We're a start-up making a tracked robot chassis with two powered front flippers for university labs, who'll drive it outdoors and bolt their own kit on top. We want the first ten with users this year, then 60 a year. It has to climb ordinary stairs: 180 mm risers, up to 35 degrees. On the flat it should do at least 0.75 m/s, turn on the spot and carry 5 kg on its lid. It runs on 24 V, and I want 1.5 hours at an average of 120 W. One person must be able to lift it, so 25 kg at most. With the flippers folded back it should be no longer than 650 mm, no wider than 600 and no taller than 300 with the aerial.

Students will drive it into kerbs, so reckon with a 2 kN knock on the end of a flipper, straight toward its pivot. It'll see showers and grit, but no wading. If someone hits stop or the power drops, it must hold still on that same slope and not start again by itself. They'll burn out track motors too, and I'd like those changed without taking off a track or a flipper. It has to look all round with twelve of the infrared range sensors we already use (two M3 holes 37 mm apart, lens face 28 x 7.2 mm). Our leads have GX16 plugs: 2-pin charger, 3-pin payload, and two 4-pin serial.

A small machine and sheet-metal shop will build it. They have three-axis milling only, and two fitters with hand tools, so please nothing that needs a big fixture or a special press to go together.

The designer's answer:

## What stairs and kerbs ask for

I size at the limits: 25 kg, or 30 kg with the payload on level ground.

- **Climbing at 35°:** 25 × 9.81 × sin 35° = 141 N. At a pulley pitch radius of 66.8 mm, that is 4.7 N m a side.
- **Turning on the spot, 30 kg, friction 0.8:** 0.8 × 294 × 0.43 / 4 / 0.367 = 69 N a track, or 4.6 N m.
- **Stair noses:** these lie 180 / sin 35° = 314 mm apart. The main belts' flat run is 430 mm. Flippers laid forward make it about 640 mm, so at 35° two noses always lie under the robot. Whether its centre of mass stays between them, there and on shallower stairs, has to be worked out before release.
- **Flipper torque:** the worst case is the whole robot standing on the tips at full lever, 25 × 9.81 × 0.212 = 52 N m.

## Three motors in a narrow hull

The side plates stand 266 mm apart inside. Each motor, with planetary head, brake and encoder, is 163 mm long.

| Choice | Taken | Alternative | Why it loses |
|---|---|---|---|
| Track motors | Overlapping, one above the other, each with a spur pair | End to end on the axle line | 2 × 163 = 326 mm doesn't fit in 266 |
| Flipper motor | In the hull, with a shaft through both track axles | One in each arm | Power would have to cross a joint that turns endlessly |
| Flippers | Both on one shaft | Independent | A second motor and worm set adds 1.36 kg, and nobody asks for it |
| Holding the flippers | Worm plus motor brake | Worm alone | A lead angle of 5.1° can creep when greased and shaken |
| Road wheels | Fixed, four a side | Sprung | Eight moving arms for a robot at walking pace |
| Hull | Two 8 mm plates with sheet covers | Folded tub | Thin sheet can't hold the axle housings square or take screws in its edges |

## One axle inside another

A 32-tooth pinion drives a 60-tooth gear on a hollow shaft. The motor head gives 3.7 N m, so the pulley gets 3.7 × 60/32 × 0.97 = 6.7 N m continuously. At 120 rpm the belt runs at 2π × 0.0668 × 2 = 0.84 m/s.

The hollow shaft carries the main pulley and the flipper's pulley, so both belts run at one speed. It turns in two 6907 bearings 46 mm apart. The main pulley is bell-shaped and reaches back over the housing, which brings the outer bearing under the belt.

The 17 mm flipper shaft passes through both hollow shafts, with a needle bearing at each end. A 2 kN knock acts 22 mm outside the needle bearing:

- needle bearing: 2 × (1 + 22/125) = 2.35 kN
- outer 6907: 2.35 × 87.5/46 = 4.5 kN

Both are below the static ratings, about 10 and 6.9 kN. Two circlips at the clutch hub locate the shaft. Its ends float 1.5 mm, so the frame's width never loads a bearing sideways.

## Flipper torque and its fuse

The worm set has one start and 38 teeth. With 45 % efficiency at friction 0.1, it gives 3.7 × 38 × 0.45 = 63 N m. At friction 0.17 only about 46 N m is continuous and the driver's 7.5 A limit stops at about 57, so a full stand on the tips draws on the motor's short-time torque.

A kerb could drive the arm round and strip the wheel. A plate clutch in the worm box slips first: six faces × 4.9 kN × 0.1 × 24 mm = 70 N m. That puts 1.8 kN on the wheel: 32 MPa if one tooth takes it all, and the bronze yields in shear near 85. Its springs and nut lie outside the box, where a fitter can reach them. At 70 N m on one arm, the shaft's 13 mm square sees 70,000 / (0.208 × 13³) = 153 MPa, against about 190 for the soft core in shear. Fatigue at the square's shoulder is still to be calculated.

## Keeping belts on and tight

The belts have T10 teeth and a row of guide lugs, so no wheel needs flanges. An endless aramid band at the pitch line stops them stretching. The rear axle slides 6 mm back and 14 mm forward. Right forward, with the rearmost road wheel off, it lets the lugs pass over the rear wheel.

Each flipper arm is a single plate between two half-wheels. A spring pushes the tip slider out with about 185 N, then two bolts lock it. Acetal rails back the belt's straight runs.

## Pieces and how they're made

At 60 a year, bar, plate and folded sheet need no tools beyond jigs. The belts are the exception, because their teeth and lugs need a mould.

| Family | Material | Process and what it asks |
|---|---|---|
| Side plates | 6061, 8 mm | Laser blank, pocketed from one face, tapped round the edge |
| Members, blocks | 6061 | Sawn flat bar, drilled in jigs |
| Deck, covers, trays, sensor housing | 5052, 1–2 mm | Laser and plain bends |
| Pulleys, bearing housings | 6061 | Turned; teeth and openings milled |
| Hollow shafts, flipper hubs | 7075 | Turned; keyseats milled, squares broached |
| Gears, pinions | 16MnCr5 | Hobbed, case-hardened, bores ground |
| Gear covers | PA12 | Powder-printed |
| Belts | Natural rubber on aramid | Pressed round a split mandrel |
| Road and rear wheels | Acetal | Turned, with metal bearings; rear wheels' teeth milled |
| Flipper shaft | Hardened shaft steel | Ground bar; ends and seats machined |
| Worm box | 6061 | Milled from a block in four set-ups |

Motors, worm set, bearings, seals, battery, fans, sensors, radio and aramid bands are bought. All three motors are the same unit, so one spare serves every axis.

## Power, stop and wiring

The pack holds 25.2 V × 10 Ah = 252 Wh. The charger's blocking diode ends the charge at about 95 %, which leaves 240 Wh.

The stop switch drops a holding relay, and with it the contactor and the brakes' supply. Springs then close the brakes: 0.3 × 48.75 = 14.6 N m at a pulley, against 4.7 needed. Only the start button brings the relay back. The three kinds of socket have different pins, so no plug fits the wrong one.

Motor leads and the sensor harness are clipped to the member under the deck's seam. The harness rises through two split grommets, and no cable crosses a moving joint.

## Showers and the sensor ring

Deck and rear cover lap at least 12 mm over the belly pan on foam strips. A gutter under the seam drains through the side plates. Fans have mesh filters, and the boards are to get a sprayed acrylic coating, with their plugs masked; it isn't in the model yet.

The twelve-sided housing gives each sensor its own flat face. It stands on four pillars, clamped to the side plates by M5 rods. With 50 N in the middle, the 2 mm lid over a 274 mm span sees about 42 MPa, against a yield of about 190, even if only the 122 mm wide strip between the posts carries it.

## Assembly and motor changes

The worm box is built, greased and set on the bench. The two sides are built up, slid on to the flipper shaft and screwed to the members. Pulleys, arms and all wheels but the rearmost road wheels follow, then the main belts and those last wheels, belly, wiring, covers and sensor housing.

A track motor leaves with its mount and pinion after four screws. The right one goes up through the deck opening, the left one down through the belly.

## Check against the brief

| Target | Verdict |
|---|---|
| Length 650, width 600, height 300 mm | Met: 582, 544, 265 |
| 25 kg | To be weighed: the aim was 20 kg, the estimate is nearer 23 |
| 0.75 m/s, turning | Met by calculation: 0.84 m/s; 4.6 of 6.7 N m |
| 35° stairs, 180 mm risers | Torque and reach met: at 45° the tip clears 189 mm. Balance to be worked out, grip to be tested |
| 5 kg on the lid | Strength met by calculation; kit shares the lid's four M4 screws, or users drill their own holes |
| 1.5 h at 120 W | Met by calculation: 2 h |
| 2 kN knock | Shaft bearings hold, and the tip's 6001 takes 2 of about 2.4 kN. The slider is held by bolt friction: 2 × 7 kN × 0.15 = 2.1 kN, too close, so it needs a solid stop, then a test |
| Stop and hold at 35° | Brake torque met, and only the start button restarts it; the miniature stop toggle must become a latching mushroom button; grip to be tested |
| Showers and grit | To be tested; not watertight |
| Motor change, tracks and flippers on | Met |
| Twelve sensors, GX16 plugs | Charger and serial plugs met. The payload socket is live, so its contacts are female and it takes only a plug with male pins; the usual GX16 plug is female. Which do your leads have? If female, socket or leads must change. The view all round is met with the flippers down and missed with them raised: they can block a sensor's view, and upright their tips reach 76 + 212 + 37 = 325 mm, so no ring under 300 mm sees over them. The controller could mark the blocked sensors as blind from the flippers' angle, but the model has nothing that lets them see past. Before the sensor housing is released, we need your answer: will you accept that blind sector while the flippers are up? If not, other places for the sensors have to be worked out. |
| No big fixture or special press | To be tried: a bench press should do for bearings and clinch nuts |
| Three-axis milling | Met: four set-ups for the worm box, a dividing head for the pulleys; gears, printed covers and belts need outside makers |
| Ten this year | Not shown: needs lead times for belt mould and bought parts |

Weak spots I accept:

- The right motor needs the sensor housing and deck off; the left needs the rear cover and belly off.
- The flippers can't move separately.
- With 5 kg aboard, standing on the tips takes 62 N m, more than the driver allows at the higher friction, so the payload comes off first.

design.py (build123d, millimetres) builds the pieces and their assembly, and ends with product, the parts list, where each made piece names the folder of its shop programs. Its other words: bodies: what moves as one, the first standing still; joins: how the copies of a body hold; joints: a tree, each at 0 in the pose drawn; couples: gears, screws, belts and cables; rolls: how it runs on the floor; cables: drawn only; order: each copy with the way it comes from, and how far; show: about six seconds of the product at work; along: threaded on before the wire is fixed; carries: the load of its use; yearly: how many are made in a year; spec: the ratings, loads, sizes and flows of such a product; drives: what moves each axis; tools: tool points with their payload; tolerances: datums, sizes and fits that matter, by piece. Part 1 of 4:

FILE: design.py
"""Tracked reconnaissance robot chassis with two front flippers. x to the right, y forward, z up."""

import math

from build123d import *


SIDES = (1, -1)  # right, left
PITCHES = {3: 0.5, 4: 0.7, 5: 0.8, 6: 1.0, 8: 1.25, 10: 1.5}
CLEAR = {3: 3.4, 4: 4.5, 5: 5.5, 6: 6.6, 8: 9}
SLIP = 0.03  # off the shaft, where a hub slides on
PRESS, PRESS_ACETAL = 0.01, 0.08  # the interference of a bearing ring whose load runs round it; shoulders, not the fit, hold it along its axis
FLOAT = 0.2  # an axle is this much longer than what it carries, so that its end screw doesn't load the bearings
LEAD = 0.5  # lead-in chamfer

# Axles
AXLE_Z, REAR_Y, FRONT_Y = 76, -210, 220
FLIPPER_ANGLE = 39.5

# Hull
HULL_X, PLATE_T, SHEET = 141, 8, 1.5
INNER_X, EDGE_X = HULL_X - PLATE_T, HULL_X - PLATE_T / 2
DECK_Z, TAIL_Y, SEAM_Y, SEAM = 150, -276, -112, 1
BELLY_Z, NOSE_Y, PAN_T = 25, 282, 2
TAIL_LOW, TAIL_HIGH, DECK_REAR = (TAIL_Y, 50), (TAIL_Y, 115), (-247, DECK_Z)
TAIL_FOOT = (-251, BELLY_Z)  # the tail stays inside the tracks when the robot rears up
DECK_FRONT = (234, DECK_Z)
NOSE_HIGH, NOSE_LOW, NOSE_FOOT = (NOSE_Y, 112), (NOSE_Y, 50), (257, BELLY_Z)
HULL = [TAIL_FOOT, TAIL_LOW, TAIL_HIGH, DECK_REAR, DECK_FRONT, NOSE_HIGH, NOSE_LOW, NOSE_FOOT]
NOSE_SLOPE = math.degrees(math.atan2(NOSE_Y - DECK_FRONT[0], DECK_Z - NOSE_HIGH[1]))
FLOOR_Z, ROOF_Z = BELLY_Z + SHEET, DECK_Z - SHEET
PAN_Z = FLOOR_Z - PAN_T
# Deck and rear cover lap over the belly pan's ends like shingles, and each squeezes a foam strip by 30 %
LAP_L, LAP_GAP, LAP_SEAL, LAP_SEAL_AT = 15, 1.4, (10, 2), 6.5
PAN_SHORT_NOSE, PAN_SHORT_TAIL, TAIL_SLOPE = 3, 6, 45
NOSE_LAP = (NOSE_Y + PAN_T + LAP_GAP, NOSE_HIGH[1] - (PAN_T + LAP_GAP) / math.tan(math.radians(NOSE_SLOPE)))
TAIL_LAP = (TAIL_Y, TAIL_LOW[1] - (PAN_T + LAP_GAP) / math.cos(math.radians(TAIL_SLOPE)))
DRAINS, DRAIN_D = [(s * x, y) for s in SIDES for x, y in ((120, -225), (120, 15), (30, 245))], 3
# cover screws: y, z and the way that the face looks
REAR_SCREWS = [(-140, DECK_Z, 90), (TAIL_Y, 100, 180)]
DECK_SCREWS = [(-92, DECK_Z, 90), (162, DECK_Z, 90), ((DECK_FRONT[0] + NOSE_Y) / 2, (DECK_Z + NOSE_HIGH[1]) / 2, NOSE_SLOPE)]
BELLY_SCREWS = [(NOSE_Y, AXLE_Z, 0), *[(y, BELLY_Z, -90) for y in (235, 60, -80, -240)]]
EDGE_TAP = 10
POCKET_DEPTH, POCKET_R = 6.5, 7
POCKETS = [(-103, -36, 53, 128), (-30, 38, 53, 128), (44, 112, 53, 128), (-239, -190, 90, 141), (-259, -244, 90, 120), (-184, -121, 99, 133), (-161, -109, 55, 93),
           (-268, -243, 66, 86), (-258, -190, 42, 62), (-184, -132, 34, 50), (-3, 23, 34, 48), (197, 235, 128, 142)]  # y from, y to, z from, z to
MOTOR_POCKET, PINION_POCKET_D = {1: (126, 167, 34, 67), -1: (118, 180, 107, 132)}, 50
MEMBER_T, MEMBER_H, MEMBER_PITCH, MEMBER_TAP = 10, 22, 11, 12
SEAM_MEMBER_H, GUTTER_W, GUTTER_DEPTH = 25, 5, 2  # rain that enters the seam runs out through the side plates
MEMBERS = [(SEAM_Y, ROOF_Z - SEAM_MEMBER_H / 2), *[(y, FLOOR_Z + MEMBER_H / 2) for y in (92, -12)]]  # the low ones back the belly pan at the battery
MEMBER_LIGHT_D, SEAM_LIGHTS, MEMBER_LIGHTS = 14, [s * x for s in SIDES for x in (16, 44, 80, 102)], range(-108, 109, 18)
LEAD_CLIP_XS, HARNESS_CLIP_X, HARNESS_CLIP_UP, CLIP_TAP = (60, -60, 0), 30, 4, 9
FRONT_MEMBER_Y, FRONT_MEMBER_H, FRONT_MEMBER_PITCH = 275, 50, 20
FRONT_DOWEL_D, FRONT_DOWEL_HOLE, FRONT_DOWEL_PITCH = 4, 4.05, 40  # tight in one piece and a slip fit in the other, they locate the worm box

# Tail and panel
FAN_X, FAN_Z, FAN, FAN_T, FAN_PITCH = 58, 78, 60, 15, 50
FILTER_T = 2
VENTS, VENT_L, VENT_W, VENT_PITCH, VENT_SHORT = 6, 60, 4.5, 10, 11
PANEL_W, PANEL_REAR, PANEL_FRONT, PANEL_T = 256, -233, -118, 1
PANEL_Z = DECK_Z + PANEL_T
PANEL_X, TOGGLE_Y, SOCKET_YS, FUSE_Y, BUTTON_Y = 96, -222, (-197, -171), -144, -216
TOGGLES = [(s * PANEL_X, TOGGLE_Y) for s in SIDES]
SOCKETS = [(s * PANEL_X, y) for s in SIDES for y in SOCKET_YS]
FUSES = [(s * PANEL_X, FUSE_Y) for s in SIDES]
PANEL_HOLES = [(6.2, TOGGLES), (16.2, SOCKETS), (12.2, FUSES), (19.2, [(0, BUTTON_Y)])]  # the sockets' hole is that of the GX16 series
TOGGLE_TILT, TOGGLE_PIVOT, BUTTON_TRAVEL = 12.5, 6.9, 2

# Tracks: T10 teeth to ISO 17396
BELT_PITCH, PITCH_LINE, TOOTH_H, TOOTH_ROOT, TOOTH_TIP = 10, 0.925, 2.5, 5.3, 3.5
GROOVE_DEPTH, GROOVE_TOP, GROOVE_FLANK = 2.8, 6.8, 25
GROOVE_R = 1.6
PULLEY_TEETH, TIP_TEETH, FLIPPER_TEETH = 42, 20, 74
PITCH_R, TIP_PITCH_R = PULLEY_TEETH * BELT_PITCH / math.tau, TIP_TEETH * BELT_PITCH / math.tau
PULLEY_R = PITCH_R - PITCH_LINE
IDLER_R, TIP_R = PULLEY_R - TOOTH_H, TIP_PITCH_R - PITCH_LINE - TOOTH_H
GUIDE_H, GUIDE_FOOT, GUIDE_TOP = 8, (8, 0.6), (4.5, 2)  # a guide lug on each tooth: its length, and its play in the wheels' groove
CARCASS_T, CARCASS_COVER = 0.6, 1.5  # the aramid band at the pitch line, and the rubber over each of its edges
WINDING_NOSE_W, WINDING_LEDGE = 1, 0.5  # a winding nose of the mandrel carries the band in every tooth gap, between two ledges, and leaves a slot
TRACK_X, TRACK_W, TRACK_BACK = 183.5, 75, 3.5
RIB_PITCH, RIB_FIRST, RIB_FOOT, RIB_TOP = 40, 25, 6.5, 4
RIB_H = AXLE_Z - PULLEY_R - TRACK_BACK
FLIPPER_X, FLIPPER_W, FLIPPER_BACK = 249.5, 45, 3
LUG_PITCH, LUG_W, LUG_H, LUG_FOOT, LUG_TOP = 20, 15, 3.5, 8, 5.5
TAPER = 0
for _ in range(20):  # the flipper is as long as its belt allows
    ARM_L = ((FLIPPER_TEETH * BELT_PITCH - math.pi * (PITCH_R + TIP_PITCH_R)) / 2 - TAPER * (PITCH_R - TIP_PITCH_R)) / math.cos(TAPER)
    TAPER = math.asin((PITCH_R - TIP_PITCH_R) / ARM_L)

# Track pulleys and rear wheels
WHEEL_W, WHEEL_GROOVE, WHEEL_GROOVE_D, RIM_D, STEP_D, STEP = 35, 10, 114, 106, 114, 2.5
RIM_WALL, PULLEY_DISH_D, PULLEY_RIM_D = 3, 120, 109  # beside the groove
WHEEL_X = TRACK_X - WHEEL_W / 2
WEB_FROM, WEB_T, PULLEY_HUB_D, REAR_HUB_D = 18, 4, 48, 38
PULLEY_LIGHT_D, PULLEY_LIGHT_CIRCLE = 28, 88
BELL_BORE, BELL_D, BELL_T, BELL_LIGHT_D, BELL_LIGHTS = 65, 70, 3, 15, 12  # the track pulley reaches back over the bearing housing
REAR_HUB_FROM, REAR_HUB_TO, REAR_SEAT_TO = 4, 33, 31
REAR_AXLE_D, REAR_HEX, REAR_STUD, TENSION_TRAVEL = 10, 24, 32, (-14, 6)  # right forward, the guide lugs pass over the wheel
SLIDER_L, SLIDER_H, SLIDER_T = 42, 20, 10
BLOCK_Y, BLOCK_L, BLOCK_H, BLOCK_PITCH, TENSION_SCREW_L = -168, 12, 32, 22, 40

# Road wheels
ROAD_D, ROAD_W, ROAD_DISH_D, ROAD_DISH, ROAD_BACK_DISH = 58, 49, 51, 6, 13
ROAD_YS = [-118 + 77 * k for k in range(4)]
ROAD_X, ROAD_Z = TRACK_X - ROAD_W / 2, AXLE_Z - IDLER_R + ROAD_D / 2
CAP_D, CAP_T, CAP_BORE, CAP_CIRCLE = 40, 2, 19, 31
ROAD_HEX, ROAD_STUD, ROAD_HUB_D, ROAD_RIM_D, ROAD_HOLLOW, ROAD_GROOVE_D = 17, 19, 27, 41, 31, 46
SUPPORT_L, SUPPORT_W, SUPPORT_H, SUPPORT_SLEEVE, SUPPORT_SCREWS, SUPPORT_ARCH = 170, 32, 12, 7, (-62, 0, 62), 48
SUPPORT_Z = AXLE_Z + IDLER_R - SUPPORT_H / 2

# Bearings to ISO 15: bore, outside, width
B608, B6001, B3201, B6806, B6808, B6907 = (8, 22, 7), (12, 28, 8), (12, 32, 15.9), (30, 42, 7), (40, 52, 7), (35, 55, 10)
HK1712, NEEDLE_D, NEEDLES, CUP_WALL, CUP_PRESS = (17, 23, 12), 2, 23, 1, 0.03  # drawn cup to ISO 3245, in an R6 bore

# Track drive
MODULE, GEAR_TEETH, PINION_TEETH, BACKLASH = 1.5, 60, 32, 0.12
CENTRES = MODULE * (GEAR_TEETH + PINION_TEETH) / 2
MOTOR_ANGLE = {1: 151, -1: 188.5}  # where each motor lies, seen from the front axle
DRIVE_TURN = 90  # keyways up
GEAR_X, GEAR_W, GEAR_HUB_D, GEAR_HUB_L, GEAR_DISH_D, GEAR_DISH = 118, 12, 46, 17, 80, 3.5
PINION_X, PINION_W, PINION_BORE, PINION_DISH_D, PINION_DISH = 117, 14, 12, 39, 2
GEAR_LIGHT_D, GEAR_LIGHT_CIRCLE, PINION_LIGHT_D, PINION_LIGHT_CIRCLE = 14, 63, 9, 27
QUENCH_R = 1  # inside corners of the hardened gears
HOLLOW_X, HOLLOW_END, HOLLOW_D, HOLLOW_BORE, HOLLOW_RELIEF_D, COLLAR_D = 111, 237, 35, 24, 34, 40
JOURNAL_X, COLLAR_X, PULLEY_SEAT_X, FLIPPER_PULLEY_X, CLIP_X = GEAR_X + GEAR_HUB_L, 191, WHEEL_X + WHEEL_W, 220, 232
NEEDLE_X, NEEDLE_SEAL_X, NEEDLE_SEAL_W, NEEDLE_SEAL_GRIP = 221.5, 233.7, 3, 0.8
CLIP_GROOVE_D, CLIP_GROOVE_W, CLIP_T = 33, 1.6, 1.5  # DIN 471
GEAR_KEY, PULLEY_KEY = (GEAR_X + GEAR_HUB_L / 2, 14), ((PULLEY_SEAT_X + CLIP_X) / 2, 28)  # middle and length
HOUSING_D, HOUSING_END, HOUSING_WAIST_D, HOUSING_BORE, FLANGE_D, FLANGE_T, FLANGE_CIRCLE, SEAL_W = 62, 200, 56, 51, 84, 6, 72, 7
# Gear and pinion run in lithium gear grease, shut in by the gear cover, the motor mount and the side plate
GEAR_COVER_D, GEAR_COVER_WALL, GEAR_COVER_FLOOR, GEAR_COVER_GAP, GEAR_COVER_WINDOW_D = 98, 1.5, 2, 0.5, 53
GEAR_COVER_CIRCLE, GEAR_COVER_SCREWS, EAR_D, GEAR_COVER_EAR_T = 107, (64, -116), 9, 4
# A motor leaves with its mount and pinion: four screws from inside, inboard off the dowels, back out of the mesh, and then
# upward with the deck off (right) or downward with the belly pan off (left)
MOTOR_OFF_DOWELS, MOTOR_OUT_OF_MESH = 3.5, 8
MOUNT_X, MOUNT_D, MOUNT_FOOT_D, MOUNT_BORE, MOUNT_FLOOR, MOUNT_EAR_T, MOUNT_BLEND = 109, 60, 62, 54, 5, 5, 5.5
MOUNT_CIRCLE, MOUNT_EAR_AT, MOUNT_EAR_SPAN = 68, 82.5, 35
MOUNT_DOWELS, MOUNT_SCREWS = [s * MOUNT_EAR_AT for s in SIDES], [s * MOUNT_EAR_AT + u * MOUNT_EAR_SPAN / 2 for s in SIDES for u in SIDES]
MOUNT_DOWEL, DOWEL_HOLE = (3, 8), 3.05
DOWEL_L, DOWEL_DEPTH, DOWEL_HOLE_DEPTH = 10, 6, 4.5  # both holes are blind, and shut the dowel in
MOTOR_D, MOTOR_HEAD_L, MOTOR_CAN_L, MOTOR_L, MOTOR_PILOT, MOTOR_CIRCLE = 42, 55, 74, 163, 28, 35

# Flipper drive
SHAFT_D, SHAFT_SQUARE, SHAFT_TAP, HUB_END = 17, 13, 15, 263
SHAFT_FLOAT = 1.5  # two circlips locate the shaft at the clutch hub; its ends float in their needle bearings, however wide the frame comes out
SHAFT_GROOVE_D, SHAFT_GROOVE_W, SHAFT_CLIP_T = 16.2, 1.1, 1  # DIN 471
SHAFT_SHOULDER, SHAFT_END = HOLLOW_END + SHAFT_FLOAT, HUB_END - LEAD
WORM_X, WORM_RISE, WORM_MODULE, WORM_TEETH, WORM_D, WORM_BACKLASH = -85, 50, 2, 38, 22.4, 0.15  # a set to DIN 3976
WORM_WHEEL_W, WORM_WHEEL_OUTSIDE, WORM_WHEEL_DISH = 18, 83, 62
WORM_LEAD, WORM_WHEEL_R = math.pi * WORM_MODULE, WORM_RISE - WORM_D / 2
WORM_NOSE, WORM_THREAD_END, WORM_PIN_AT, WORM_SHOULDER, WORM_TAIL = 14, -16, -21, -26, -58.5  # along the worm, from over the wheel's axis
WORM_PIN, WORM_BUSH, WORM_HEAD_D, WORM_SOCKET_DEPTH = (4, 16), (10, 14, 10), 20, 12
WORM_BEARING_AT, WORM_BUSH_AT = WORM_SHOULDER - B3201[2], WORM_NOSE + 1
BOX_R, BOX_POCKET_R, BOX_HALF, BOX_FLOOR, BOX_COVER_T, BOX_SPIGOT, BOX_BOSS_D, BOX_BOSS = 46.5, 43.5, 24, -14, 4, 3, 58, 6
BOX_FRONT, BOX_NECK, BOX_NECK_HALF, BOX_CHAMBER_D, BOX_LUG_R = FRONT_MEMBER_Y - MEMBER_T / 2 - FRONT_Y, -BOX_R, 21, 27.5, 5.5
BOX_SCREWS, NIPPLE_AT = [(44, -22), (33, 37), (-21, 44.5), (-30, -39)], (0, 56)
BOX_FEET, BOX_DOWELS = ([(up, across) for up in (-17, 17) for across in row] for row in ((-14, 14), (0,)))
NECK_SCREWS = [(across, up) for across in (-20, 20) for up in (-16.5, 16.5)]
NECK_PLATE_T, NECK_NIP, WORM_MOTOR_TURN = 20.5, 0.1, 15  # the plate stands off the box by the nip, so that it clamps the bearing
# The box is packed with synthetic worm gear grease, and then the clutch is set to slip at 70 N m:
# 4.9 kN on six faces of bronze on steel (the wheel's web and two pairs of plates), 2.9 MPa, mean radius 24, friction 0.1
CLUTCH_D, CLUTCH_BARREL, CLUTCH_WEB, CLUTCH_FLANGE_T, CLUTCH_THREAD, CLUTCH_TO = 60, 30, 6, 4, 33, 48
INNER_PLATE_T, OUTER_PLATE_T, PLATE_PAIRS, PLATE_PLAY, OUTER_PLATE_BORE = 2, 1.5, 2, 0.2, 36.4
LOBES, LOBE_D, LOBE_CIRCLE, GREASE_HOLE_D, GREASE_CIRCLE = 6, 6, 61, 4, 48
PACK_FROM, PAIR_T = CLUTCH_WEB - WORM_WHEEL_W / 2, INNER_PLATE_T + OUTER_PLATE_T
PRESSURE_Z, PRESSURE_FLANGE_T, PRESSURE_TO, PRESSURE_KEY_L, CLUTCH_KEY_L = PACK_FROM + PLATE_PAIRS * PAIR_T, 5, 30, 28, 56
CLUTCH_FROM, COVER_BEARING_AT, CLUTCH_FLOAT = BOX_FLOOR - B6806[2], BOX_HALF - BOX_BOSS, 0.3
DISC_SPRING, DISC_SPRING_H, RING_NUT_H = (31, 63, 2.5), 3.45, 9  # DIN 2093; its height as fitted
ENCODER_D, ENCODER_T, ENCODER_EARS, ENCODER_HUB_D, ENCODER_COLLAR, ENCODER_POST_L = 44, 12, 74, 23, 6, 25
ENCODER_AT = BOX_HALF + BOX_COVER_T + ENCODER_POST_L

# Flipper arms, measured from the pivot
ARM_T, ARM_ROOT_R, ARM_END, ARM_END_W = 8, 34, 186, 52
ARM_X = FLIPPER_X - ARM_T / 2
HUB_FLANGE_D, HUB_FLANGE_T, HUB_CIRCLE, HUB_SCREWS = 56, ARM_X - SHAFT_SHOULDER, 45, 6
HUB_SEAT_X = HUB_END - B6806[2]
IDLER_X, IDLER_W, IDLER_DISH_D, IDLER_DISH, IDLER_HUB_D, END_CAP_D, END_CAP_T = 255, 8, 116, 2, 52, 33, 2.5
FLIPPER_RIM_X, FLIPPER_RIM_W, FLIPPER_WEB_T, FLIPPER_HUB_D, FLIPPER_HUB_BORE = 231.5, 12.5, 3, 56, 50
CHEEK_T, INNER_SPACER, OUTER_SPACER, CHEEK_INSET, CHEEK_ROOT_R, CHEEK_ROOT, CHEEK_CORNER, CHEEK_TIP_GAP = 2, 15, 13, 2.5, 33, 21, 42, 2
CHEEK_BOLTS = [(171, v) for v in (-15.5, 15.5)]
CHEEK_STUDS = [(82, v) for v in (-29, 29)]
SPACER_D, RAIL_T, RAIL_H, RAIL_LUG_W, RAIL_GAP, RAIL_RAMP, RAIL_ENDS = 10, 8, 10, 16, 0.2, (8, 2), (30, 190)  # slide rails behind the belt's straight runs
TONGUE_FROM, TONGUE_TO, TONGUE_W, TONGUE_T, LUG_FROM, SPRING_LUG_W, EYE_D, SLIDER_TRAVEL = 150, 190, 44, 4, 138, 16, 38, 8
SPRING_D, SPRING_WIRE, SPRING_COILS, SPRING_FREE, SPRING_L, SPRING_PILOT = 16, 2.5, 7, 42, 34, (3, 7)  # with the cheek bolts slack it tensions the belt by 185 N
TIP_W, TIP_DISH_D, TIP_DISH, TIP_GAP, EYE_LIP = 14, 44, 6, 2, 0.8
TIP_HOLLOW_D, TIP_HOLLOW = 50, 4
TIP_X = ARM_X + EYE_LIP + B6001[2] / 2

# Sensor housing
TOP_Y, LID_R, LID_T, BASE_R, BASE_T, WALL_A = 13, 185, 2, 188, 1.5, 177.5
POST_L, POST_Y, PILLAR_D = 43, 61, 14
POST_HEX, POST_TAP, TIE_D, TIE_L, TIE_TAP = 12, 16, 5, 70, 12  # each post draws base, pillar and deck on to the side plate by a tie rod of class 8.8
POSTS = [(s * EDGE_X, y) for y in (-POST_Y, POST_Y) for s in SIDES]
BASE_Z = DECK_Z + POST_L + BASE_T  # its top
LID_Z = BASE_Z + POST_L + LID_T
LID_HOLE_D, LID_HOLE_Y = 28, 137
WINDOW_L, WINDOW_H, WINDOW_Z, SENSOR_PITCH = 29, 8, 23.5, 37
SENSOR_DEPTH, SENSOR_EAR_T, SENSOR_SOCKET = 13.5, 1.5, 9.5
TAB_W, TAB_L, TAB_HOLE, TAB_FACES = 24, 15, 10, (0, 2, 3, 5)
RADIO_EARS, HARNESS_AT, HARNESS_D, GROMMET_HOLE = 56, (0, 30), 5, 20  # the harness's plug passes the holes before the grommets go in

# Battery and boards
BATTERY, BATTERY_Y, STRAP_W, STRAP_FOOT, TRAY_LIP = (150, 80, 70), 40, 44, 22, 14
BATTERY_PLAY, PAD, PAD_FITTED, PAD_X = 0.8, (20, 40, 3), 2, 60
STRAP_SCREWS = [(s * 88, y) for s in SIDES for y in (-12, 12)]
BUFFER_H, TRAY_W, TRAY_REAR, TRAY_FRONT, STANDOFF_L, BOARD_T, BOARD_EDGE = 15, 226, -240, -30, 8, 1.6, 4
BUFFERS = [(s * 100, y) for s in SIDES for y in (-164, -42)]
TRAY_Z = FLOOR_Z + BUFFER_H
BOARD_Z = TRAY_Z + STANDOFF_L
DRIVER, POWER, CONTROLLER, SENSOR_BOARD = (66, 60), (100, 96), (100, 96), (120, 100)
DRIVERS_AT = [(74, -203), (-74, -203), (0, -203)]  # right track, left track, flipper
POWER_AT, CONTROLLER_AT, SENSOR_BOARD_AT = (-55, -104), (55, -104), (0, -60)
TRAY_WINDOW_RIM = 10
AXIS_NAMES = ("right", "left", "flipper")
DRIVER_PLUGS = {"supply": (27, -3), "motor": (0, 9), "control": (0, -24.5)}
POWER_PLUGS = {"battery": (-30, 40), "left": (-34, -37), "flipper": (-22, -37), "right": (-10, -37), "left fan": (2, -41), "right fan": (13, -41), "panel": (30, -40), "controller": (43, 25),
               "sockets": (14, 41), "right brake": (44, -3), "left brake": (44, -12), "flipper brake": (44, -21)}
CONTROLLER_PLUGS = {"left": (-30, -41), "flipper": (-12, -41), "right": (6, -41), "panel": (27, -41), "power": (-43, 25), "housing": (43, 5),
                    "angle": (-30, 42), "flipper encoder": (-15, 42), "right encoder": (1, 42), "left encoder": (17, 42)}
SENSOR_PLUGS = [(54, 0), (54, 25), (38, 44), (22, 44), (-38, 44), (-54, 25), (-54, 0), (-54, -25), (-30, -44), (0, -44), (30, -44), (54, -25)]
HARNESS_PLUG, RADIO_PLUG = (0, 32), (-22, 44)


# ---------------------------------------------------------------- features

def polar(r, degrees):
    return r * math.cos(math.radians(degrees)), r * math.sin(math.radians(degrees))


def circle_of(d, angles):
    return [polar(d / 2, a) for a in angles]


def corners(size):
    """The four fixing holes of a board."""
    return [(sx * (size[0] / 2 - BOARD_EDGE), sy * (size[1] / 2 - BOARD_EDGE)) for sx in SIDES for sy in SIDES]


def section(*points):
    """Half section of a turned piece, from (diameter, z) or (diameter, z, chamfer)."""
    out = []
    for k, (d, z, *broken) in enumerate(points):
        here = Vector(d / 2, 0, z)
        near = [Vector(p[0] / 2, 0, p[1]) for p in (points[k - 1], points[(k + 1) % len(points)])]
        out += [here + (p - here).normalized() * broken[0] for p in near] if broken else [here]
    return Face(Wire.make_polygon(out))


def sleeve_section(bore, d, length, broken=0.3):
    return section((bore, 0, broken), (d, 0, broken), (d, length, broken), (bore, length, broken))


def inset(points, by, closed=False):
    """A clockwise line of corners, moved inward."""
    pts, out = [Vector(p) for p in points], []
    for k, p in enumerate(pts):
        ways = [(b - a).normalized() for a, b, there in ((pts[k - 1], p, k > 0), (p, pts[(k + 1) % len(pts)], k < len(pts) - 1)) if there or closed]
        a, b = (Vector(w.Y, -w.X) for w in (ways[0], ways[-1]))
        q = p + (a + b) * (by / (1 + a.dot(b)))
        out.append((q.X, q.Y))
    return out


def short_of(corner, other, by=SEAM):
    q = Vector(corner) + (Vector(other) - Vector(corner)).normalized() * by
    return q.X, q.Y


def bent(points, plane, t=SHEET):
    """Section of a bent strip: points lie on one face, the metal to their right; the inside radius is one thickness."""
    other = inset(points, t)
    face = Face(Wire.make_polygon([*points, *other[::-1]]))
    for k in range(1, len(points) - 1):
        left = (Vector(points[k]) - Vector(points[k - 1])).cross(Vector(points[k + 1]) - Vector(points[k])).Z > 0
        for p, r in ((points[k], t if left else 2 * t), (other[k], 2 * t if left else t)):
            face = face.fillet_2d(r, [face.vertices().sort_by_distance(p)[0]])
    return plane * face


def seat_of(bearing, press=PRESS):
    """Bore and depth of a bearing's seat; with no press, the outer ring is a push fit."""
    return bearing[1] - press, bearing[2]


def drill_depth(d, depth):
    return depth + 3 * PITCHES[d]


class Tapped(BasePartObject):
    """A tapped hole down from each location; a blind one is drilled three pitches deeper."""

    def __init__(self, d, depth, blind=True):
        core, end = d - PITCHES[d], drill_depth(d, depth)
        points = [(0, 0), (d, 0), (d, -depth), *([(core, -depth), (core, -end), (0, -end)] if blind else [(0, -depth)])]
        super().__init__(Solid.revolve(section(*points), 360, Axis.Z), mode=Mode.SUBTRACT)


class Drilled(BasePartObject):
    """A plain hole down from each location."""

    def __init__(self, d, depth):
        super().__init__(Solid.make_cylinder(d / 2, depth, Plane((0, 0, -depth))), mode=Mode.SUBTRACT)


class LeadIn(BasePartObject):
    """A chamfer on the mouth of the hole at each location."""

    def __init__(self, d):
        super().__init__(Solid.revolve(section((0, 0), (d + 2 * LEAD, 0), (d - 2 * LEAD, -2 * LEAD), (0, -2 * LEAD)), 360, Axis.Z), mode=Mode.SUBTRACT)


def facing(at, way):
    return Plane(at, z_dir=way).location


KEY_DEPTHS = {4: (2.5, 1.8), 5: (3.0, 2.3), 6: (3.5, 2.8)}  # DIN 6885: in the shaft, in the hub


def keyway(bore, w):
    """A hub's keyway on +x."""
    reach = bore / 2 + KEY_DEPTHS[w][1]
    return Pos(reach / 2, 0) * Face.make_rect(reach, w)


def keyseat(d, w, length, z):
    """The floor of a shaft's keyseat on +x."""
    with BuildSketch(Plane((d / 2 - KEY_DEPTHS[w][0], 0, z), (0, 0, 1), (1, 0, 0))) as s:
        SlotOverall(length, w)
    return s.sketch.face()


def involute(teeth, module, backlash, shift=0.0, outside=0.0):
    """Outline of a 20 degree involute wheel, with a tooth on +x; shift is in millimetres."""
    r, pressure = module * teeth / 2, math.radians(20)
    base, root, tip = r * math.cos(pressure), r + shift - 1.25 * module, outside / 2 or r + shift + module
    thick = math.pi * module / 2 + 2 * shift * math.tan(pressure) - backlash
    half = lambda at: math.degrees(thick / r / 2 + math.tan(pressure) - pressure - math.tan(a := math.acos(min(base / at, 1))) + a)
    radii, step, edges = [root + (tip - root) * f for f in (0, 0.45, 1)], 360 / teeth, []
    for k in range(teeth):
        rise, fall = ([polar(at, k * step + way * half(at)) for at in radii] for way in (-1, 1))
        edges += [Edge.make_three_point_arc(*rise), Edge.make_three_point_arc(rise[2], polar(tip, k * step), fall[2]), Edge.make_three_point_arc(*fall[::-1]),
                  Edge.make_three_point_arc(fall[0], polar(root, (k + 0.5) * step), polar(root, (k + 1) * step - half(root)))]
    return Face(Wire(edges))


def tooth_gap():
    """One T10 groove of a pulley, on +x."""
    flare, floor = math.tan(math.radians(GROOVE_FLANK)), PULLEY_R - GROOVE_DEPTH
    low, high = GROOVE_TOP / 2 - GROOVE_DEPTH * flare, GROOVE_TOP / 2 + flare
    face = Face(Wire.make_polygon([(floor, -low), (PULLEY_R + 1, -high), (PULLEY_R + 1, high), (floor, low)]))
    return face.fillet_2d(GROOVE_R, face.vertices().group_by(Axis.X)[0])


def tooth_gaps():
    return [Rot(0, 0, k * 360 / PULLEY_TEETH) * tooth_gap() for k in range(PULLEY_TEETH)]


def loop(big, small, centres):
    """The room inside a belt that lies round two wheels, the second on +x."""
    a = 90 - math.degrees(math.asin((big - small) / centres))
    p, q = Vector(polar(big, a)), Vector(polar(small, a)) + Vector(centres, 0)
    p2, q2 = Vector(p.X, -p.Y), Vector(q.X, -q.Y)
    return Face(Wire([Edge.make_line(p2, q2), Edge.make_three_point_arc(q2, (centres + small, 0), q), Edge.make_line(q, p), Edge.make_three_point_arc(p, (-big, 0), p2)]))


def stations(big, small, centres, first, pitch):
    """Places along a belt's pitch line, clockwise from the start of its upper run, with y outward."""
    taper = math.asin((big - small) / centres)
    run, wrap, out = centres * math.cos(taper), small * (math.pi - 2 * taper), []
    for k in range(round((2 * run + wrap + big * (math.pi + 2 * taper)) / pitch)):
        s = first + k * pitch
        if s < run + wrap:
            turned, centre, r, on = taper + max(s - run, 0) / small, centres, small, min(s - run, 0)
        else:
            s -= 2 * run + wrap
            turned, centre, r, on = math.pi - taper + max(s, 0) / big, 0, big, min(s, 0)
        out.append(Pos(centre, 0) * Rot(0, 0, -math.degrees(turned)) * Pos(on, r))
    return out


def bar(foot, top, start, height):
    """A tooth, rib or lug on a belt, rooted half a millimetre inside it."""
    flare, sunk = (foot - top) / 2 / abs(height) * 0.5, start - math.copysign(0.5, height)
    points = [(-foot / 2 - flare, sunk), (foot / 2 + flare, sunk), (top / 2, start + height), (-top / 2, start + height)]
    return Face(Wire.make_polygon(points if height > 0 else points[::-1]))


def hull_spots(screws, sides=SIDES, under=0):
    """Where cover screws stand, z outward."""
    return [facing((s * EDGE_X, y, z), (0, *polar(1, way))) * Pos(0, 0, -under) for s in sides for y, z, way in screws]


def motor_at(side):
    return FRONT_Y + polar(CENTRES, MOTOR_ANGLE[side])[0], AXLE_Z + polar(CENTRES, MOTOR_ANGLE[side])[1]


def mount_holes(side, angles):
    y, z = motor_at(side)
    return [(y + u, z + v) for u, v in circle_of(MOUNT_CIRCLE, [MOTOR_ANGLE[side] + 180 + side * a for a in angles])]


def cover_holes(side):
    return [(FRONT_Y + u, AXLE_Z + v) for u, v in circle_of(GEAR_COVER_CIRCLE, [MOTOR_ANGLE[side] + side * a for a in GEAR_COVER_SCREWS])]


DIAGONALS, SIXTHS = (45, 135, 225, 315), range(30, 360, 60)
PULLEY_LIGHTS, PINION_LIGHTS = circle_of(PULLEY_LIGHT_CIRCLE, SIXTHS), circle_of(PINION_LIGHT_CIRCLE, SIXTHS)
BELL_HOLES = circle_of((BELL_D + PULLEY_RIM_D) / 2, [(k + 0.5) * 360 / BELL_LIGHTS for k in range(BELL_LIGHTS)])
GEAR_LIGHTS = circle_of(GEAR_LIGHT_CIRCLE, [22.5 + 45 * k for k in range(8)])
MEMBER_HOLES = [(y, z + s * MEMBER_PITCH / 2) for y, z in MEMBERS for s in SIDES] + [(FRONT_MEMBER_Y, AXLE_Z + s * FRONT_MEMBER_PITCH / 2) for s in SIDES]
FRONT_DOWELS = [(FRONT_MEMBER_Y, AXLE_Z + s * FRONT_DOWEL_PITCH / 2) for s in SIDES]
FLANGE_HOLES = [(FRONT_Y + u, AXLE_Z + v) for u, v in circle_of(FLANGE_CIRCLE, DIAGONALS)]
BLOCK_HOLES = [(BLOCK_Y, AXLE_Z + s * BLOCK_PITCH / 2) for s in SIDES]
SUPPORT_HOLES = [(y, SUPPORT_Z) for y in SUPPORT_SCREWS]
POST_SPOTS = [(TOP_Y + y, DECK_Z, 90) for y in (-POST_Y, POST_Y)]
EDGE_TAPS = [(4, EDGE_TAP, REAR_SCREWS + DECK_SCREWS + BELLY_SCREWS), (TIE_D, TIE_TAP, POST_SPOTS)]
PAN_LINE = inset([short_of(NOSE_HIGH, NOSE_LOW, PAN_SHORT_NOSE), NOSE_LOW, NOSE_FOOT, TAIL_FOOT, short_of(TAIL_LOW, TAIL_FOOT, PAN_SHORT_TAIL)], SHEET - PAN_T)
PAN_SPOTS = hull_spots(BELLY_SCREWS, under=SHEET - PAN_T)
HUB_HOLES = circle_of(HUB_CIRCLE, [30 + k * 360 / HUB_SCREWS for k in range(HUB_SCREWS)])
FAN_HOLES = [(s * FAN_X + u * FAN_PITCH / 2, FAN_Z - u * FAN_PITCH / 2) for s in SIDES for u in SIDES]
TAB_HOLES = [polar(WALL_A - TAB_HOLE, half + 30 * k) for half in (0, 180) for k in TAB_FACES]
BOARDS = [*[(DRIVER, at) for at in DRIVERS_AT], (POWER, POWER_AT), (CONTROLLER, CONTROLLER_AT)]
TRAY_HOLES = [(x + u, y + v) for size, (x, y) in BOARDS for u, v in corners(size)]
BASE_STANDOFFS = [(SENSOR_BOARD_AT[0] + u, SENSOR_BOARD_AT[1] + v) for u, v in corners(SENSOR_BOARD)]
RADIO_HOLES = [(s * RADIO_EARS / 2, LID_HOLE_Y) for s in SIDES]
STANDOFF_HOLE, CLINCH = 4.2, {3: (4.2, 6.3, 1.5), 4: (5.4, 7.9, 2)}  # a clinch nut's hole, body and height


# ---------------------------------------------------------------- hull

def side_plate(side):
    """Lies in x (forward) and y (up); its inner face is z = 0 on the right, z = PLATE_T on the left."""
    inner = 0 if side > 0 else PLATE_T
    with BuildPart() as p:
        with BuildSketch() as outline:
            Polygon(*inset(HULL, SHEET, closed=True)[::-1], align=None)
            fillet(outline.vertices(), 4)
            with Locations((SEAM_Y, ROOF_Z)):
                Rectangle(GUTTER_W, 2 * GUTTER_DEPTH, mode=Mode.SUBTRACT)
            with Locations((REAR_Y - sum(TENSION_TRAVEL) / 2, AXLE_Z)):
                SlotCenterToCenter(TENSION_TRAVEL[1] - TENSION_TRAVEL[0], REAR_AXLE_D + 0.2, mode=Mode.SUBTRACT)
            with Locations((FRONT_Y, AXLE_Z)):
                Circle(HOUSING_D / 2, mode=Mode.SUBTRACT)
            for d, holes in ((CLEAR[5], MEMBER_HOLES), (5, FLANGE_HOLES), (8.2, [(y, ROAD_Z) for y in ROAD_YS]),
                             (4, BLOCK_HOLES + SUPPORT_HOLES + mount_holes(side, MOUNT_SCREWS) + cover_holes(side))):
                with Locations(*holes):
                    Circle(d / 2, mode=Mode.SUBTRACT)
        extrude(amount=PLATE_T)
        with BuildSketch(Plane.XY.offset(inner)):
            for y0, y1, z0, z1 in [*POCKETS, MOTOR_POCKET[side]]:
                with Locations(((y0 + y1) / 2, (z0 + z1) / 2)):
                    RectangleRounded(y1 - y0, z1 - z0, min(POCKET_R, (z1 - z0) / 2 - 1))
            with Locations(motor_at(side)):
                Circle(PINION_POCKET_D / 2)
        extrude(amount=side * POCKET_DEPTH, mode=Mode.SUBTRACT)
        for d, holes in ((DOWEL_HOLE, mount_holes(side, MOUNT_DOWELS)), (FRONT_DOWEL_HOLE, FRONT_DOWELS)):
            with Locations(*[facing((y, z, inner), (0, 0, -side)) for y, z in holes]):
                Drilled(d, DOWEL_HOLE_DEPTH)
                Drilled(d - 0.2, DOWEL_HOLE_DEPTH + 1)
        for d, depth, spots in EDGE_TAPS:
            with Locations(*[facing((y, z, PLATE_T / 2), polar(1, way)) * Pos(0, 0, -SHEET) for y, z, way in spots]):
                Tapped(d, depth)
    return p.part


def make_right_side_plate():
    return side_plate(1)


def make_left_side_plate():
    return side_plate(-1)


def member(height, pitch, lights, light_d):
    with BuildPart() as p:
        Box(2 * INNER_X, MEMBER_T, height)
        with Locations(*[facing((s * INNER_X, 0, up * pitch / 2), (s, 0, 0)) for s in SIDES for up in SIDES]):
            Tapped(5, MEMBER_TAP)
        with Locations(*[facing((x, MEMBER_T / 2, 0), (0, 1, 0)) for x in lights]):
            Drilled(light_d, MEMBER_T)
    return p.part


def make_cross_member():
    return member(MEMBER_H, MEMBER_PITCH, MEMBER_LIGHTS, MEMBER_LIGHT_D)


def make_seam_member():
    with BuildPart() as p:
        add(member(SEAM_MEMBER_H, MEMBER_PITCH, SEAM_LIGHTS, MEMBER_LIGHT_D))
        with Locations((0, 0, SEAM_MEMBER_H / 2)):
            Box(2 * INNER_X, GUTTER_W, 2 * GUTTER_DEPTH, mode=Mode.SUBTRACT)
        with Locations(*[facing((x, 0, -SEAM_MEMBER_H / 2), (0, 0, -1)) for x in LEAD_CLIP_XS]):
            Tapped(4, CLIP_TAP)
        with Locations(facing((HARNESS_CLIP_X, MEMBER_T / 2, HARNESS_CLIP_UP), (0, 1, 0))):
            Tapped(4, MEMBER_T, blind=False)
    return p.part


FRONT_MEMBER_LIGHTS, FRONT_MEMBER_LIGHT_D, COUNTERBORE_5 = (-36, 8, 52, 94), 38, (9.5, 5)


def make_front_member():
    with BuildPart() as p:
        add(member(FRONT_MEMBER_H, FRONT_MEMBER_PITCH, FRONT_MEMBER_LIGHTS, FRONT_MEMBER_LIGHT_D))
        with Locations(*[facing((s * INNER_X, 0, z - AXLE_Z), (s, 0, 0)) for s in SIDES for _, z in FRONT_DOWELS]):
            Drilled(FRONT_DOWEL_D, DOWEL_DEPTH)
            Drilled(FRONT_DOWEL_D - 0.2, DOWEL_DEPTH + 0.5)
        with Locations(*[facing((WORM_X + across, MEMBER_T / 2, up), (0, 1, 0)) for up, across in BOX_FEET]):
            Drilled(CLEAR[5], MEMBER_T)
            Drilled(*COUNTERBORE_5)
        with Locations(*[facing((WORM_X + across, MEMBER_T / 2, up), (0, 1, 0)) for up, across in BOX_DOWELS]):
            Drilled(FRONT_DOWEL_HOLE, MEMBER_T)
    return p.part


def make_rear_cover():
    lip = Vector(TAIL_LAP) + Vector(polar(LAP_L, -TAIL_SLOPE))
    with BuildPart() as p:
        extrude(bent([(lip.X, lip.Y), TAIL_LAP, TAIL_HIGH, DECK_REAR, (SEAM_Y - SEAM / 4, DECK_Z)], Plane.YZ), HULL_X, both=True)
        with Locations(*hull_spots(REAR_SCREWS), *[facing((x, TAIL_Y, z), (0, -1, 0)) for x, z in FAN_HOLES]):
            Drilled(CLEAR[4], SHEET)
        for d, holes in PANEL_HOLES:
            with Locations(*[(x, y, DECK_Z) for x, y in holes]):
                Drilled(d, SHEET)
        with BuildSketch(Plane.XZ.offset(-TAIL_Y)):
            with Locations(*[(s * FAN_X, FAN_Z) for s in SIDES]):
                with GridLocations(0, VENT_PITCH, 1, VENTS - 2):
                    SlotOverall(VENT_L, VENT_W)
                with Locations(*[(s * VENT_SHORT / 2, s * (VENTS - 1) * VENT_PITCH / 2) for s in SIDES]):  # these two stop short of the fan's screws
                    SlotOverall(VENT_L - VENT_SHORT, VENT_W)
        extrude(amount=-SHEET, mode=Mode.SUBTRACT)
    return p.part


def make_deck():
    with BuildPart() as p:
        extrude(bent([(SEAM_Y + SEAM / 4, DECK_Z), DECK_FRONT, NOSE_LAP, (NOSE_LAP[0], NOSE_LAP[1] - LAP_L)], Plane.YZ), HULL_X, both=True)
        for d, spots in ((4, DECK_SCREWS), (TIE_D, POST_SPOTS)):
            with Locations(*hull_spots(spots)):
                Drilled(CLEAR[d], SHEET)
        with Locations((HARNESS_AT[0], TOP_Y + HARNESS_AT[1], DECK_Z)):
            Drilled(GROMMET_HOLE, SHEET)
    return p.part


def make_belly_pan():
    with BuildPart() as p:
        extrude(bent(PAN_LINE, Plane.YZ, PAN_T), HULL_X, both=True)
        with Locations(*PAN_SPOTS, *[(x, y, FLOOR_Z) for x, y in BUFFERS], *[(x, BATTERY_Y + y, FLOOR_Z) for x, y in STRAP_SCREWS]):
            Drilled(CLEAR[4], PAN_T)
        with Locations(*[(x, y, FLOOR_Z) for x, y in DRAINS]):
            Drilled(DRAIN_D, PAN_T)
    return p.part


def make_switch_panel():
    with BuildPart() as p:
        with BuildSketch():
            with Locations((0, (PANEL_REAR + PANEL_FRONT) / 2)):
                RectangleRounded(PANEL_W, PANEL_FRONT - PANEL_REAR, 3)
            for d, holes in PANEL_HOLES:
                with Locations(*holes):
                    Circle(d / 2, mode=Mode.SUBTRACT)
        extrude(amount=PANEL_T)
    return p.part


def make_battery_tray():
    half = BATTERY[1] / 2 + SHEET + BATTERY_PLAY
    with BuildPart() as p:
        extrude(bent([(half, TRAY_LIP), (half, 0), (-half, 0), (-half, TRAY_LIP)], Plane.YZ), BATTERY[0] / 2 + STRAP_FOOT, both=True)
        with Locations(*[(x, y, SHEET) for x, y in STRAP_SCREWS]):
            Drilled(CLEAR[4], SHEET)
    return p.part


def make_battery_strap():
    half, top, end = BATTERY[0] / 2 + SHEET + BATTERY_PLAY, BATTERY[2] + 2 * PAD_FITTED + SHEET, BATTERY[0] / 2 + STRAP_FOOT
    with BuildPart() as p:
        extrude(bent([(-end, SHEET), (-half, SHEET), (-half, top), (half, top), (half, SHEET), (end, SHEET)], Plane.XZ), STRAP_W / 2, both=True)
        with Locations(*[(x, y, SHEET) for x, y in STRAP_SCREWS]):
            Drilled(CLINCH[4][0], SHEET)
    return p.part


def make_board_tray():
    with BuildPart() as p:
        extrude(bent([(TRAY_W / 2, TRAY_LIP), (TRAY_W / 2, 0), (-TRAY_W / 2, 0), (-TRAY_W / 2, TRAY_LIP)], Plane.XZ.offset(-TRAY_REAR)), TRAY_FRONT - TRAY_REAR, dir=(0, 1, 0))
        for d, holes in ((CLEAR[4], BUFFERS), (STANDOFF_HOLE, TRAY_HOLES)):
            with Locations(*[(x, y, SHEET) for x, y in holes]):
                Drilled(d, SHEET)
        with BuildSketch():
            for (w, h), at in BOARDS:
                with Locations(at):
                    RectangleRounded(w - 2 * TRAY_WINDOW_RIM, h - 2 * TRAY_WINDOW_RIM, 12)
        extrude(amount=SHEET, mode=Mode.SUBTRACT)
    return p.part


# ---------------------------------------------------------------- tracks and wheels

def band(path, inner, outer):
    """A layer of a belt, measured outward from its pitch line."""
    big, small, centres = path
    return Face(loop(big + outer, small + outer, centres).outer_wire(), [loop(big + inner, small + inner, centres).outer_wire()])


def carcass(path, width):
    with BuildPart() as p:
        extrude(Pos(0, 0, CARCASS_COVER - width / 2) * band(path, -CARCASS_T / 2, CARCASS_T / 2), width - 2 * CARCASS_COVER, dir=(0, 0, 1))
    return p.part


def belt(path, width, back, first, tread, groove):
    """Teeth and guide lugs inside, the tread (foot, top, height, first, pitch) outside, and the carcass's room between."""
    big, small, centres = path
    teeth = stations(*path, first, BELT_PITCH)
    outside = loop(big - PITCH_LINE + back, small - PITCH_LINE + back, centres) + [at * bar(*tread[:2], back - PITCH_LINE, tread[2]) for at in stations(*path, *tread[3:])]
    room = loop(big - PITCH_LINE, small - PITCH_LINE, centres) - [at * bar(TOOTH_ROOT, TOOTH_TIP, -PITCH_LINE, -TOOTH_H) for at in teeth]
    nose = Pos(0, WINDING_LEDGE - CARCASS_T / 2 - PITCH_LINE) * Face.make_rect(WINDING_NOSE_W, 2 * PITCH_LINE)
    room += [at * nose for at in stations(*path, first + BELT_PITCH / 2, BELT_PITCH)]
    guide = Solid.make_loft([Wire.make_rect(long, groove - play, Plane.XZ.offset(PITCH_LINE + down)) for (long, play), down in ((GUIDE_FOOT, -0.3), (GUIDE_TOP, GUIDE_H))], ruled=True)
    with BuildPart() as p:
        extrude(Face(outside.faces()[0].outer_wire(), [room.faces()[0].outer_wire()]).moved(Pos(0, 0, -width / 2)), width, dir=(0, 0, 1), clean=False)
        add([at * guide for at in teeth], clean=False)
        add(carcass(path, width), mode=Mode.SUBTRACT, clean=False)
    return p.part


MAIN_PATH, FLIPPER_PATH = (PITCH_R, PITCH_R, FRONT_Y - REAR_Y), (PITCH_R, TIP_PITCH_R, ARM_L)
RIBS = (RIB_FOOT, RIB_TOP, RIB_H, RIB_FIRST, RIB_PITCH)
FIRST_TOOTH = PITCH_R * (math.radians(FLIPPER_ANGLE + 90 - DRIVE_TURN) - TAPER) % BELT_PITCH
LUGS = (LUG_FOOT, LUG_TOP, LUG_H, FIRST_TOOTH, LUG_PITCH)


def make_main_track():
    return belt(MAIN_PATH, TRACK_W, TRACK_BACK, 0, RIBS, WHEEL_GROOVE)


def make_flipper_track():
    with BuildPart() as p:
        add(belt(FLIPPER_PATH, FLIPPER_W, FLIPPER_BACK, FIRST_TOOTH, LUGS, IDLER_X - FLIPPER_RIM_X - FLIPPER_RIM_W), clean=False)
        extrude(band(FLIPPER_PATH, FLIPPER_BACK - PITCH_LINE, 10), FLIPPER_W / 2 - LUG_W, both=True, mode=Mode.SUBTRACT)
    return p.part


GROOVE_SIDES = ((WHEEL_W - WHEEL_GROOVE) / 2, (WHEEL_W + WHEEL_GROOVE) / 2)
RIM_FROM, RIM_TO = GROOVE_SIDES[0] - RIM_WALL, GROOVE_SIDES[1] + RIM_WALL


def wheel_rim(dish, rim):
    """The rim that track pulley and rear wheel share, from the inner side of the web round to the rim's outer face."""
    d, (a, b) = 2 * PULLEY_R, GROOVE_SIDES
    return [(rim, WEB_FROM), (rim, RIM_FROM), (dish, RIM_FROM), (dish, 0), (d, 0), (d, a), (WHEEL_GROOVE_D, a), (WHEEL_GROOVE_D, b), (d, b), (d, WHEEL_W), (dish, WHEEL_W)]


BELL_FLOOR, BELL_END = PULLEY_SEAT_X - WHEEL_X, FLIPPER_PULLEY_X - WHEEL_X

def make_track_pulley():
    with BuildPart() as p:
        revolve(section((HOLLOW_D, BELL_FLOOR, LEAD), (BELL_BORE, BELL_FLOOR), (BELL_BORE, WEB_FROM, LEAD), *wheel_rim(PULLEY_DISH_D, PULLEY_RIM_D), (PULLEY_DISH_D, RIM_TO),
                        (PULLEY_RIM_D, RIM_TO), (PULLEY_RIM_D, WEB_FROM + WEB_T), (BELL_D, WEB_FROM + WEB_T), (BELL_D, BELL_FLOOR + BELL_T, LEAD), (PULLEY_HUB_D, BELL_FLOOR + BELL_T),
                        (PULLEY_HUB_D, BELL_END, LEAD), (HOLLOW_D, BELL_END, LEAD)), Axis.Z)
        extrude([*tooth_gaps(), keyway(HOLLOW_D, 6)], BELL_END, dir=(0, 0, 1), mode=Mode.SUBTRACT)
        with Locations(*BELL_HOLES):
            Hole(BELL_LIGHT_D / 2)
    return p.part


def make_rear_wheel():
    seat, w = seat_of(B6001, PRESS_ACETAL)
    with BuildPart() as p:
        revolve(section((seat, REAR_HUB_FROM, LEAD), (REAR_HUB_D, REAR_HUB_FROM), (REAR_HUB_D, WEB_FROM), *wheel_rim(STEP_D, RIM_D),
                        (STEP_D, WHEEL_W - STEP), (RIM_D, WHEEL_W - STEP), (RIM_D, WEB_FROM + WEB_T), (REAR_HUB_D, WEB_FROM + WEB_T),
                        (REAR_HUB_D, REAR_HUB_TO), (seat, REAR_HUB_TO, LEAD), (seat, REAR_SEAT_TO - w), (seat - 4, REAR_SEAT_TO - w),
                        (seat - 4, REAR_HUB_FROM + w), (seat, REAR_HUB_FROM + w)), Axis.Z)
        extrude(tooth_gaps(), WHEEL_W, dir=(0, 0, 1), mode=Mode.SUBTRACT)
    return p.part


def stub_axle(hexagon, stud_d, stud_l, neck_d, shoulder, journal_d, end, tap):
    """Turned from hexagon bar; z = 0 bears on the side plate."""
    over = hexagon / math.cos(math.pi / 6) + 1
    with BuildPart() as p:
        revolve(section((0, -stud_l), (stud_d, -stud_l, 1), (stud_d, 0), (over, 0), (over, 5), (neck_d, 5), (neck_d, shoulder), (journal_d, shoulder),
                        (journal_d, end, LEAD), (0, end)), Axis.Z)
        with BuildSketch():
            RegularPolygon(hexagon / 2, 6, major_radius=False)
        extrude(amount=100, both=True, mode=Mode.INTERSECT)
        with Locations((0, 0, end)):
            Tapped(tap, 2 * tap + 1)
    return p.part


REAR_AXLE_END, ROAD_AXLE_END = WHEEL_X + REAR_SEAT_TO + FLOAT - HULL_X, ROAD_X + ROAD_W - ROAD_DISH + FLOAT - HULL_X


def make_rear_axle():
    return stub_axle(REAR_HEX, REAR_AXLE_D, REAR_STUD, 16.5, WHEEL_X + REAR_HUB_FROM - HULL_X, B6001[0], REAR_AXLE_END, 6)


def make_road_axle():
    return stub_axle(ROAD_HEX, 8, ROAD_STUD, 12, ROAD_X + ROAD_BACK_DISH - HULL_X, B608[0], ROAD_AXLE_END, 4)


def make_axle_slider():
    with BuildPart() as p:
        Box(SLIDER_L, SLIDER_H, SLIDER_T, align=(Align.CENTER, Align.CENTER, Align.MIN))
        Hole(REAR_AXLE_D / 2 + 0.1)
    return p.part


def make_tension_block():
    with BuildPart() as p:
        Box(BLOCK_L, BLOCK_H, SLIDER_T, align=(Align.CENTER, Align.CENTER, Align.MIN))
        with GridLocations(0, BLOCK_PITCH, 1, 2):
            Hole(CLEAR[4] / 2)
        with Locations(facing((BLOCK_L / 2, 0, SLIDER_T / 2), (1, 0, 0))):
            Tapped(5, BLOCK_L, blind=False)
    return p.part


CAP_PILOT, CAP_PILOT_DEPTH = 1.7, 7


def make_road_wheel():
    seat, w = seat_of(B608, PRESS_ACETAL)
    face, a, b = ROAD_W - ROAD_DISH, (ROAD_W - WHEEL_GROOVE) / 2, (ROAD_W + WHEEL_GROOVE) / 2
    with BuildPart() as p:
        revolve(section((ROAD_DISH_D, 0), (ROAD_D, 0, 1), (ROAD_D, a), (ROAD_GROOVE_D, a), (ROAD_GROOVE_D, b), (ROAD_D, b), (ROAD_D, ROAD_W, 1), (ROAD_DISH_D, ROAD_W),
                        (ROAD_DISH_D, face), (seat, face, LEAD), (seat, face - w), (seat - 3, face - w), (seat - 3, ROAD_BACK_DISH + w), (seat, ROAD_BACK_DISH + w),
                        (seat, ROAD_BACK_DISH, LEAD), (ROAD_DISH_D, ROAD_BACK_DISH)), Axis.Z)
        revolve(section((ROAD_HUB_D, 0), (ROAD_RIM_D, 0), (ROAD_RIM_D, ROAD_HOLLOW), (ROAD_HUB_D, ROAD_HOLLOW)), Axis.Z, mode=Mode.SUBTRACT)
        with Locations(*[(x, y, face) for x, y in circle_of(CAP_CIRCLE, DIAGONALS)]):
            Drilled(CAP_PILOT, CAP_PILOT_DEPTH)
    return p.part


def make_wheel_cap():
    with BuildPart() as p:
        with BuildSketch():
            Circle(CAP_D / 2)
            Circle(CAP_BORE / 2, mode=Mode.SUBTRACT)
            with Locations(*circle_of(CAP_CIRCLE, DIAGONALS)):
                Circle(1.25, mode=Mode.SUBTRACT)
        extrude(amount=CAP_T)
    return p.part


def make_track_support():
    with BuildPart() as p:
        with BuildSketch():
            RectangleRounded(SUPPORT_L, SUPPORT_H, 5)
            with Locations(*[(y / 2, -SUPPORT_H / 2 - 1) for y in SUPPORT_SCREWS[::2]]):
                SlotOverall(SUPPORT_ARCH, SUPPORT_H + 2, mode=Mode.SUBTRACT)
            with Locations(*[(y, 0) for y in SUPPORT_SCREWS]):
                Circle(SUPPORT_SLEEVE / 2 + 0.05, mode=Mode.SUBTRACT)
        extrude(amount=SUPPORT_W)
    return p.part


# ---------------------------------------------------------------- track drive

HOUSING_WAIST = (PLATE_T + FLANGE_T + 2, COLLAR_X - B6907[2] - 3 - INNER_X)


def make_bearing_housing():
    (seat, w), (a, b) = seat_of(B6907), HOUSING_WAIST
    inner, outer, end, spigot = JOURNAL_X + w - INNER_X, COLLAR_X - w - INNER_X, HOUSING_END - INNER_X, HOUSING_D - SLIP
    with BuildPart() as p:
        revolve(section((seat, 0, LEAD), (spigot, 0, LEAD), (spigot, PLATE_T), (FLANGE_D, PLATE_T, LEAD), (FLANGE_D, PLATE_T + FLANGE_T, LEAD), (HOUSING_D, PLATE_T + FLANGE_T),
                        (HOUSING_D, a), (HOUSING_WAIST_D, a), (HOUSING_WAIST_D, b), (HOUSING_D, b), (HOUSING_D, end, LEAD), (seat, end, LEAD),
                        (seat, outer), (HOUSING_BORE, outer), (HOUSING_BORE, inner), (seat, inner)), Axis.Z)
        with Locations(*circle_of(FLANGE_CIRCLE, DIAGONALS)):
            Hole(CLEAR[5] / 2)
    return p.part


HOLLOW_GROOVES, HOLLOW_RELIEF = (GEAR_X - CLIP_GROOVE_W, CLIP_X), (JOURNAL_X + B6907[2] + 1, COLLAR_X - B6907[2] - 1)
NEEDLE_SEAT, NEEDLE_SEAT_X = seat_of(HK1712, CUP_PRESS)[0], NEEDLE_X - 2


def hollow_keyseats():
    return [keyseat(HOLLOW_D, 6, length, x - HOLLOW_X) for x, length in (GEAR_KEY, PULLEY_KEY)]


def make_hollow_shaft():
    z, slip, (a, b), (c, d) = lambda x: x - HOLLOW_X, HOLLOW_D - SLIP, HOLLOW_GROOVES, HOLLOW_RELIEF
    groove = lambda x: [(slip, z(x)), (CLIP_GROOVE_D, z(x)), (CLIP_GROOVE_D, z(x) + CLIP_GROOVE_W), (slip, z(x) + CLIP_GROOVE_W)]
    end, journal = z(HOLLOW_END), B6907[0] + PRESS
    with BuildPart() as p:
        revolve(section((HOLLOW_BORE, 0, LEAD), (slip, 0, LEAD), *groove(a), (slip, z(JOURNAL_X) - 1), (journal, z(JOURNAL_X)),
                        (journal, z(c)), (HOLLOW_RELIEF_D, z(c)), (HOLLOW_RELIEF_D, z(d)), (journal, z(d)), (journal, z(COLLAR_X)), (COLLAR_D, z(COLLAR_X), LEAD),
                        (COLLAR_D, z(PULLEY_SEAT_X), LEAD), (slip, z(PULLEY_SEAT_X)), *groove(b), (slip, end, LEAD),
                        (NEEDLE_SEAT, end, 0.3), (NEEDLE_SEAT, z(NEEDLE_SEAT_X)), (HOLLOW_BORE, z(NEEDLE_SEAT_X))), Axis.Z)
        extrude(hollow_keyseats(), 6, dir=(1, 0, 0), mode=Mode.SUBTRACT)
    return p.part


def make_drive_gear():
    tip = MODULE * (GEAR_TEETH + 2)
    with BuildPart() as p:
        extrude(involute(GEAR_TEETH, MODULE, BACKLASH), GEAR_HUB_L)
        revolve(section((HOLLOW_D, 0, LEAD), (tip + 1, 0), (tip + 1, GEAR_W), (GEAR_DISH_D, GEAR_W), (GEAR_DISH_D, GEAR_DISH), (GEAR_HUB_D, GEAR_DISH),
                        (GEAR_HUB_D, GEAR_HUB_L, 1), (HOLLOW_D, GEAR_HUB_L, LEAD)), Axis.Z, mode=Mode.INTERSECT)
        fillet(p.edges().filter_by_position(Axis.Z, GEAR_DISH - 0.1, GEAR_DISH + 0.1).filter_by(GeomType.CIRCLE), QUENCH_R)
        extrude(keyway(HOLLOW_D, 6), GEAR_HUB_L, mode=Mode.SUBTRACT)
        with Locations(*GEAR_LIGHTS):
            Hole(GEAR_LIGHT_D / 2)
    return p.part
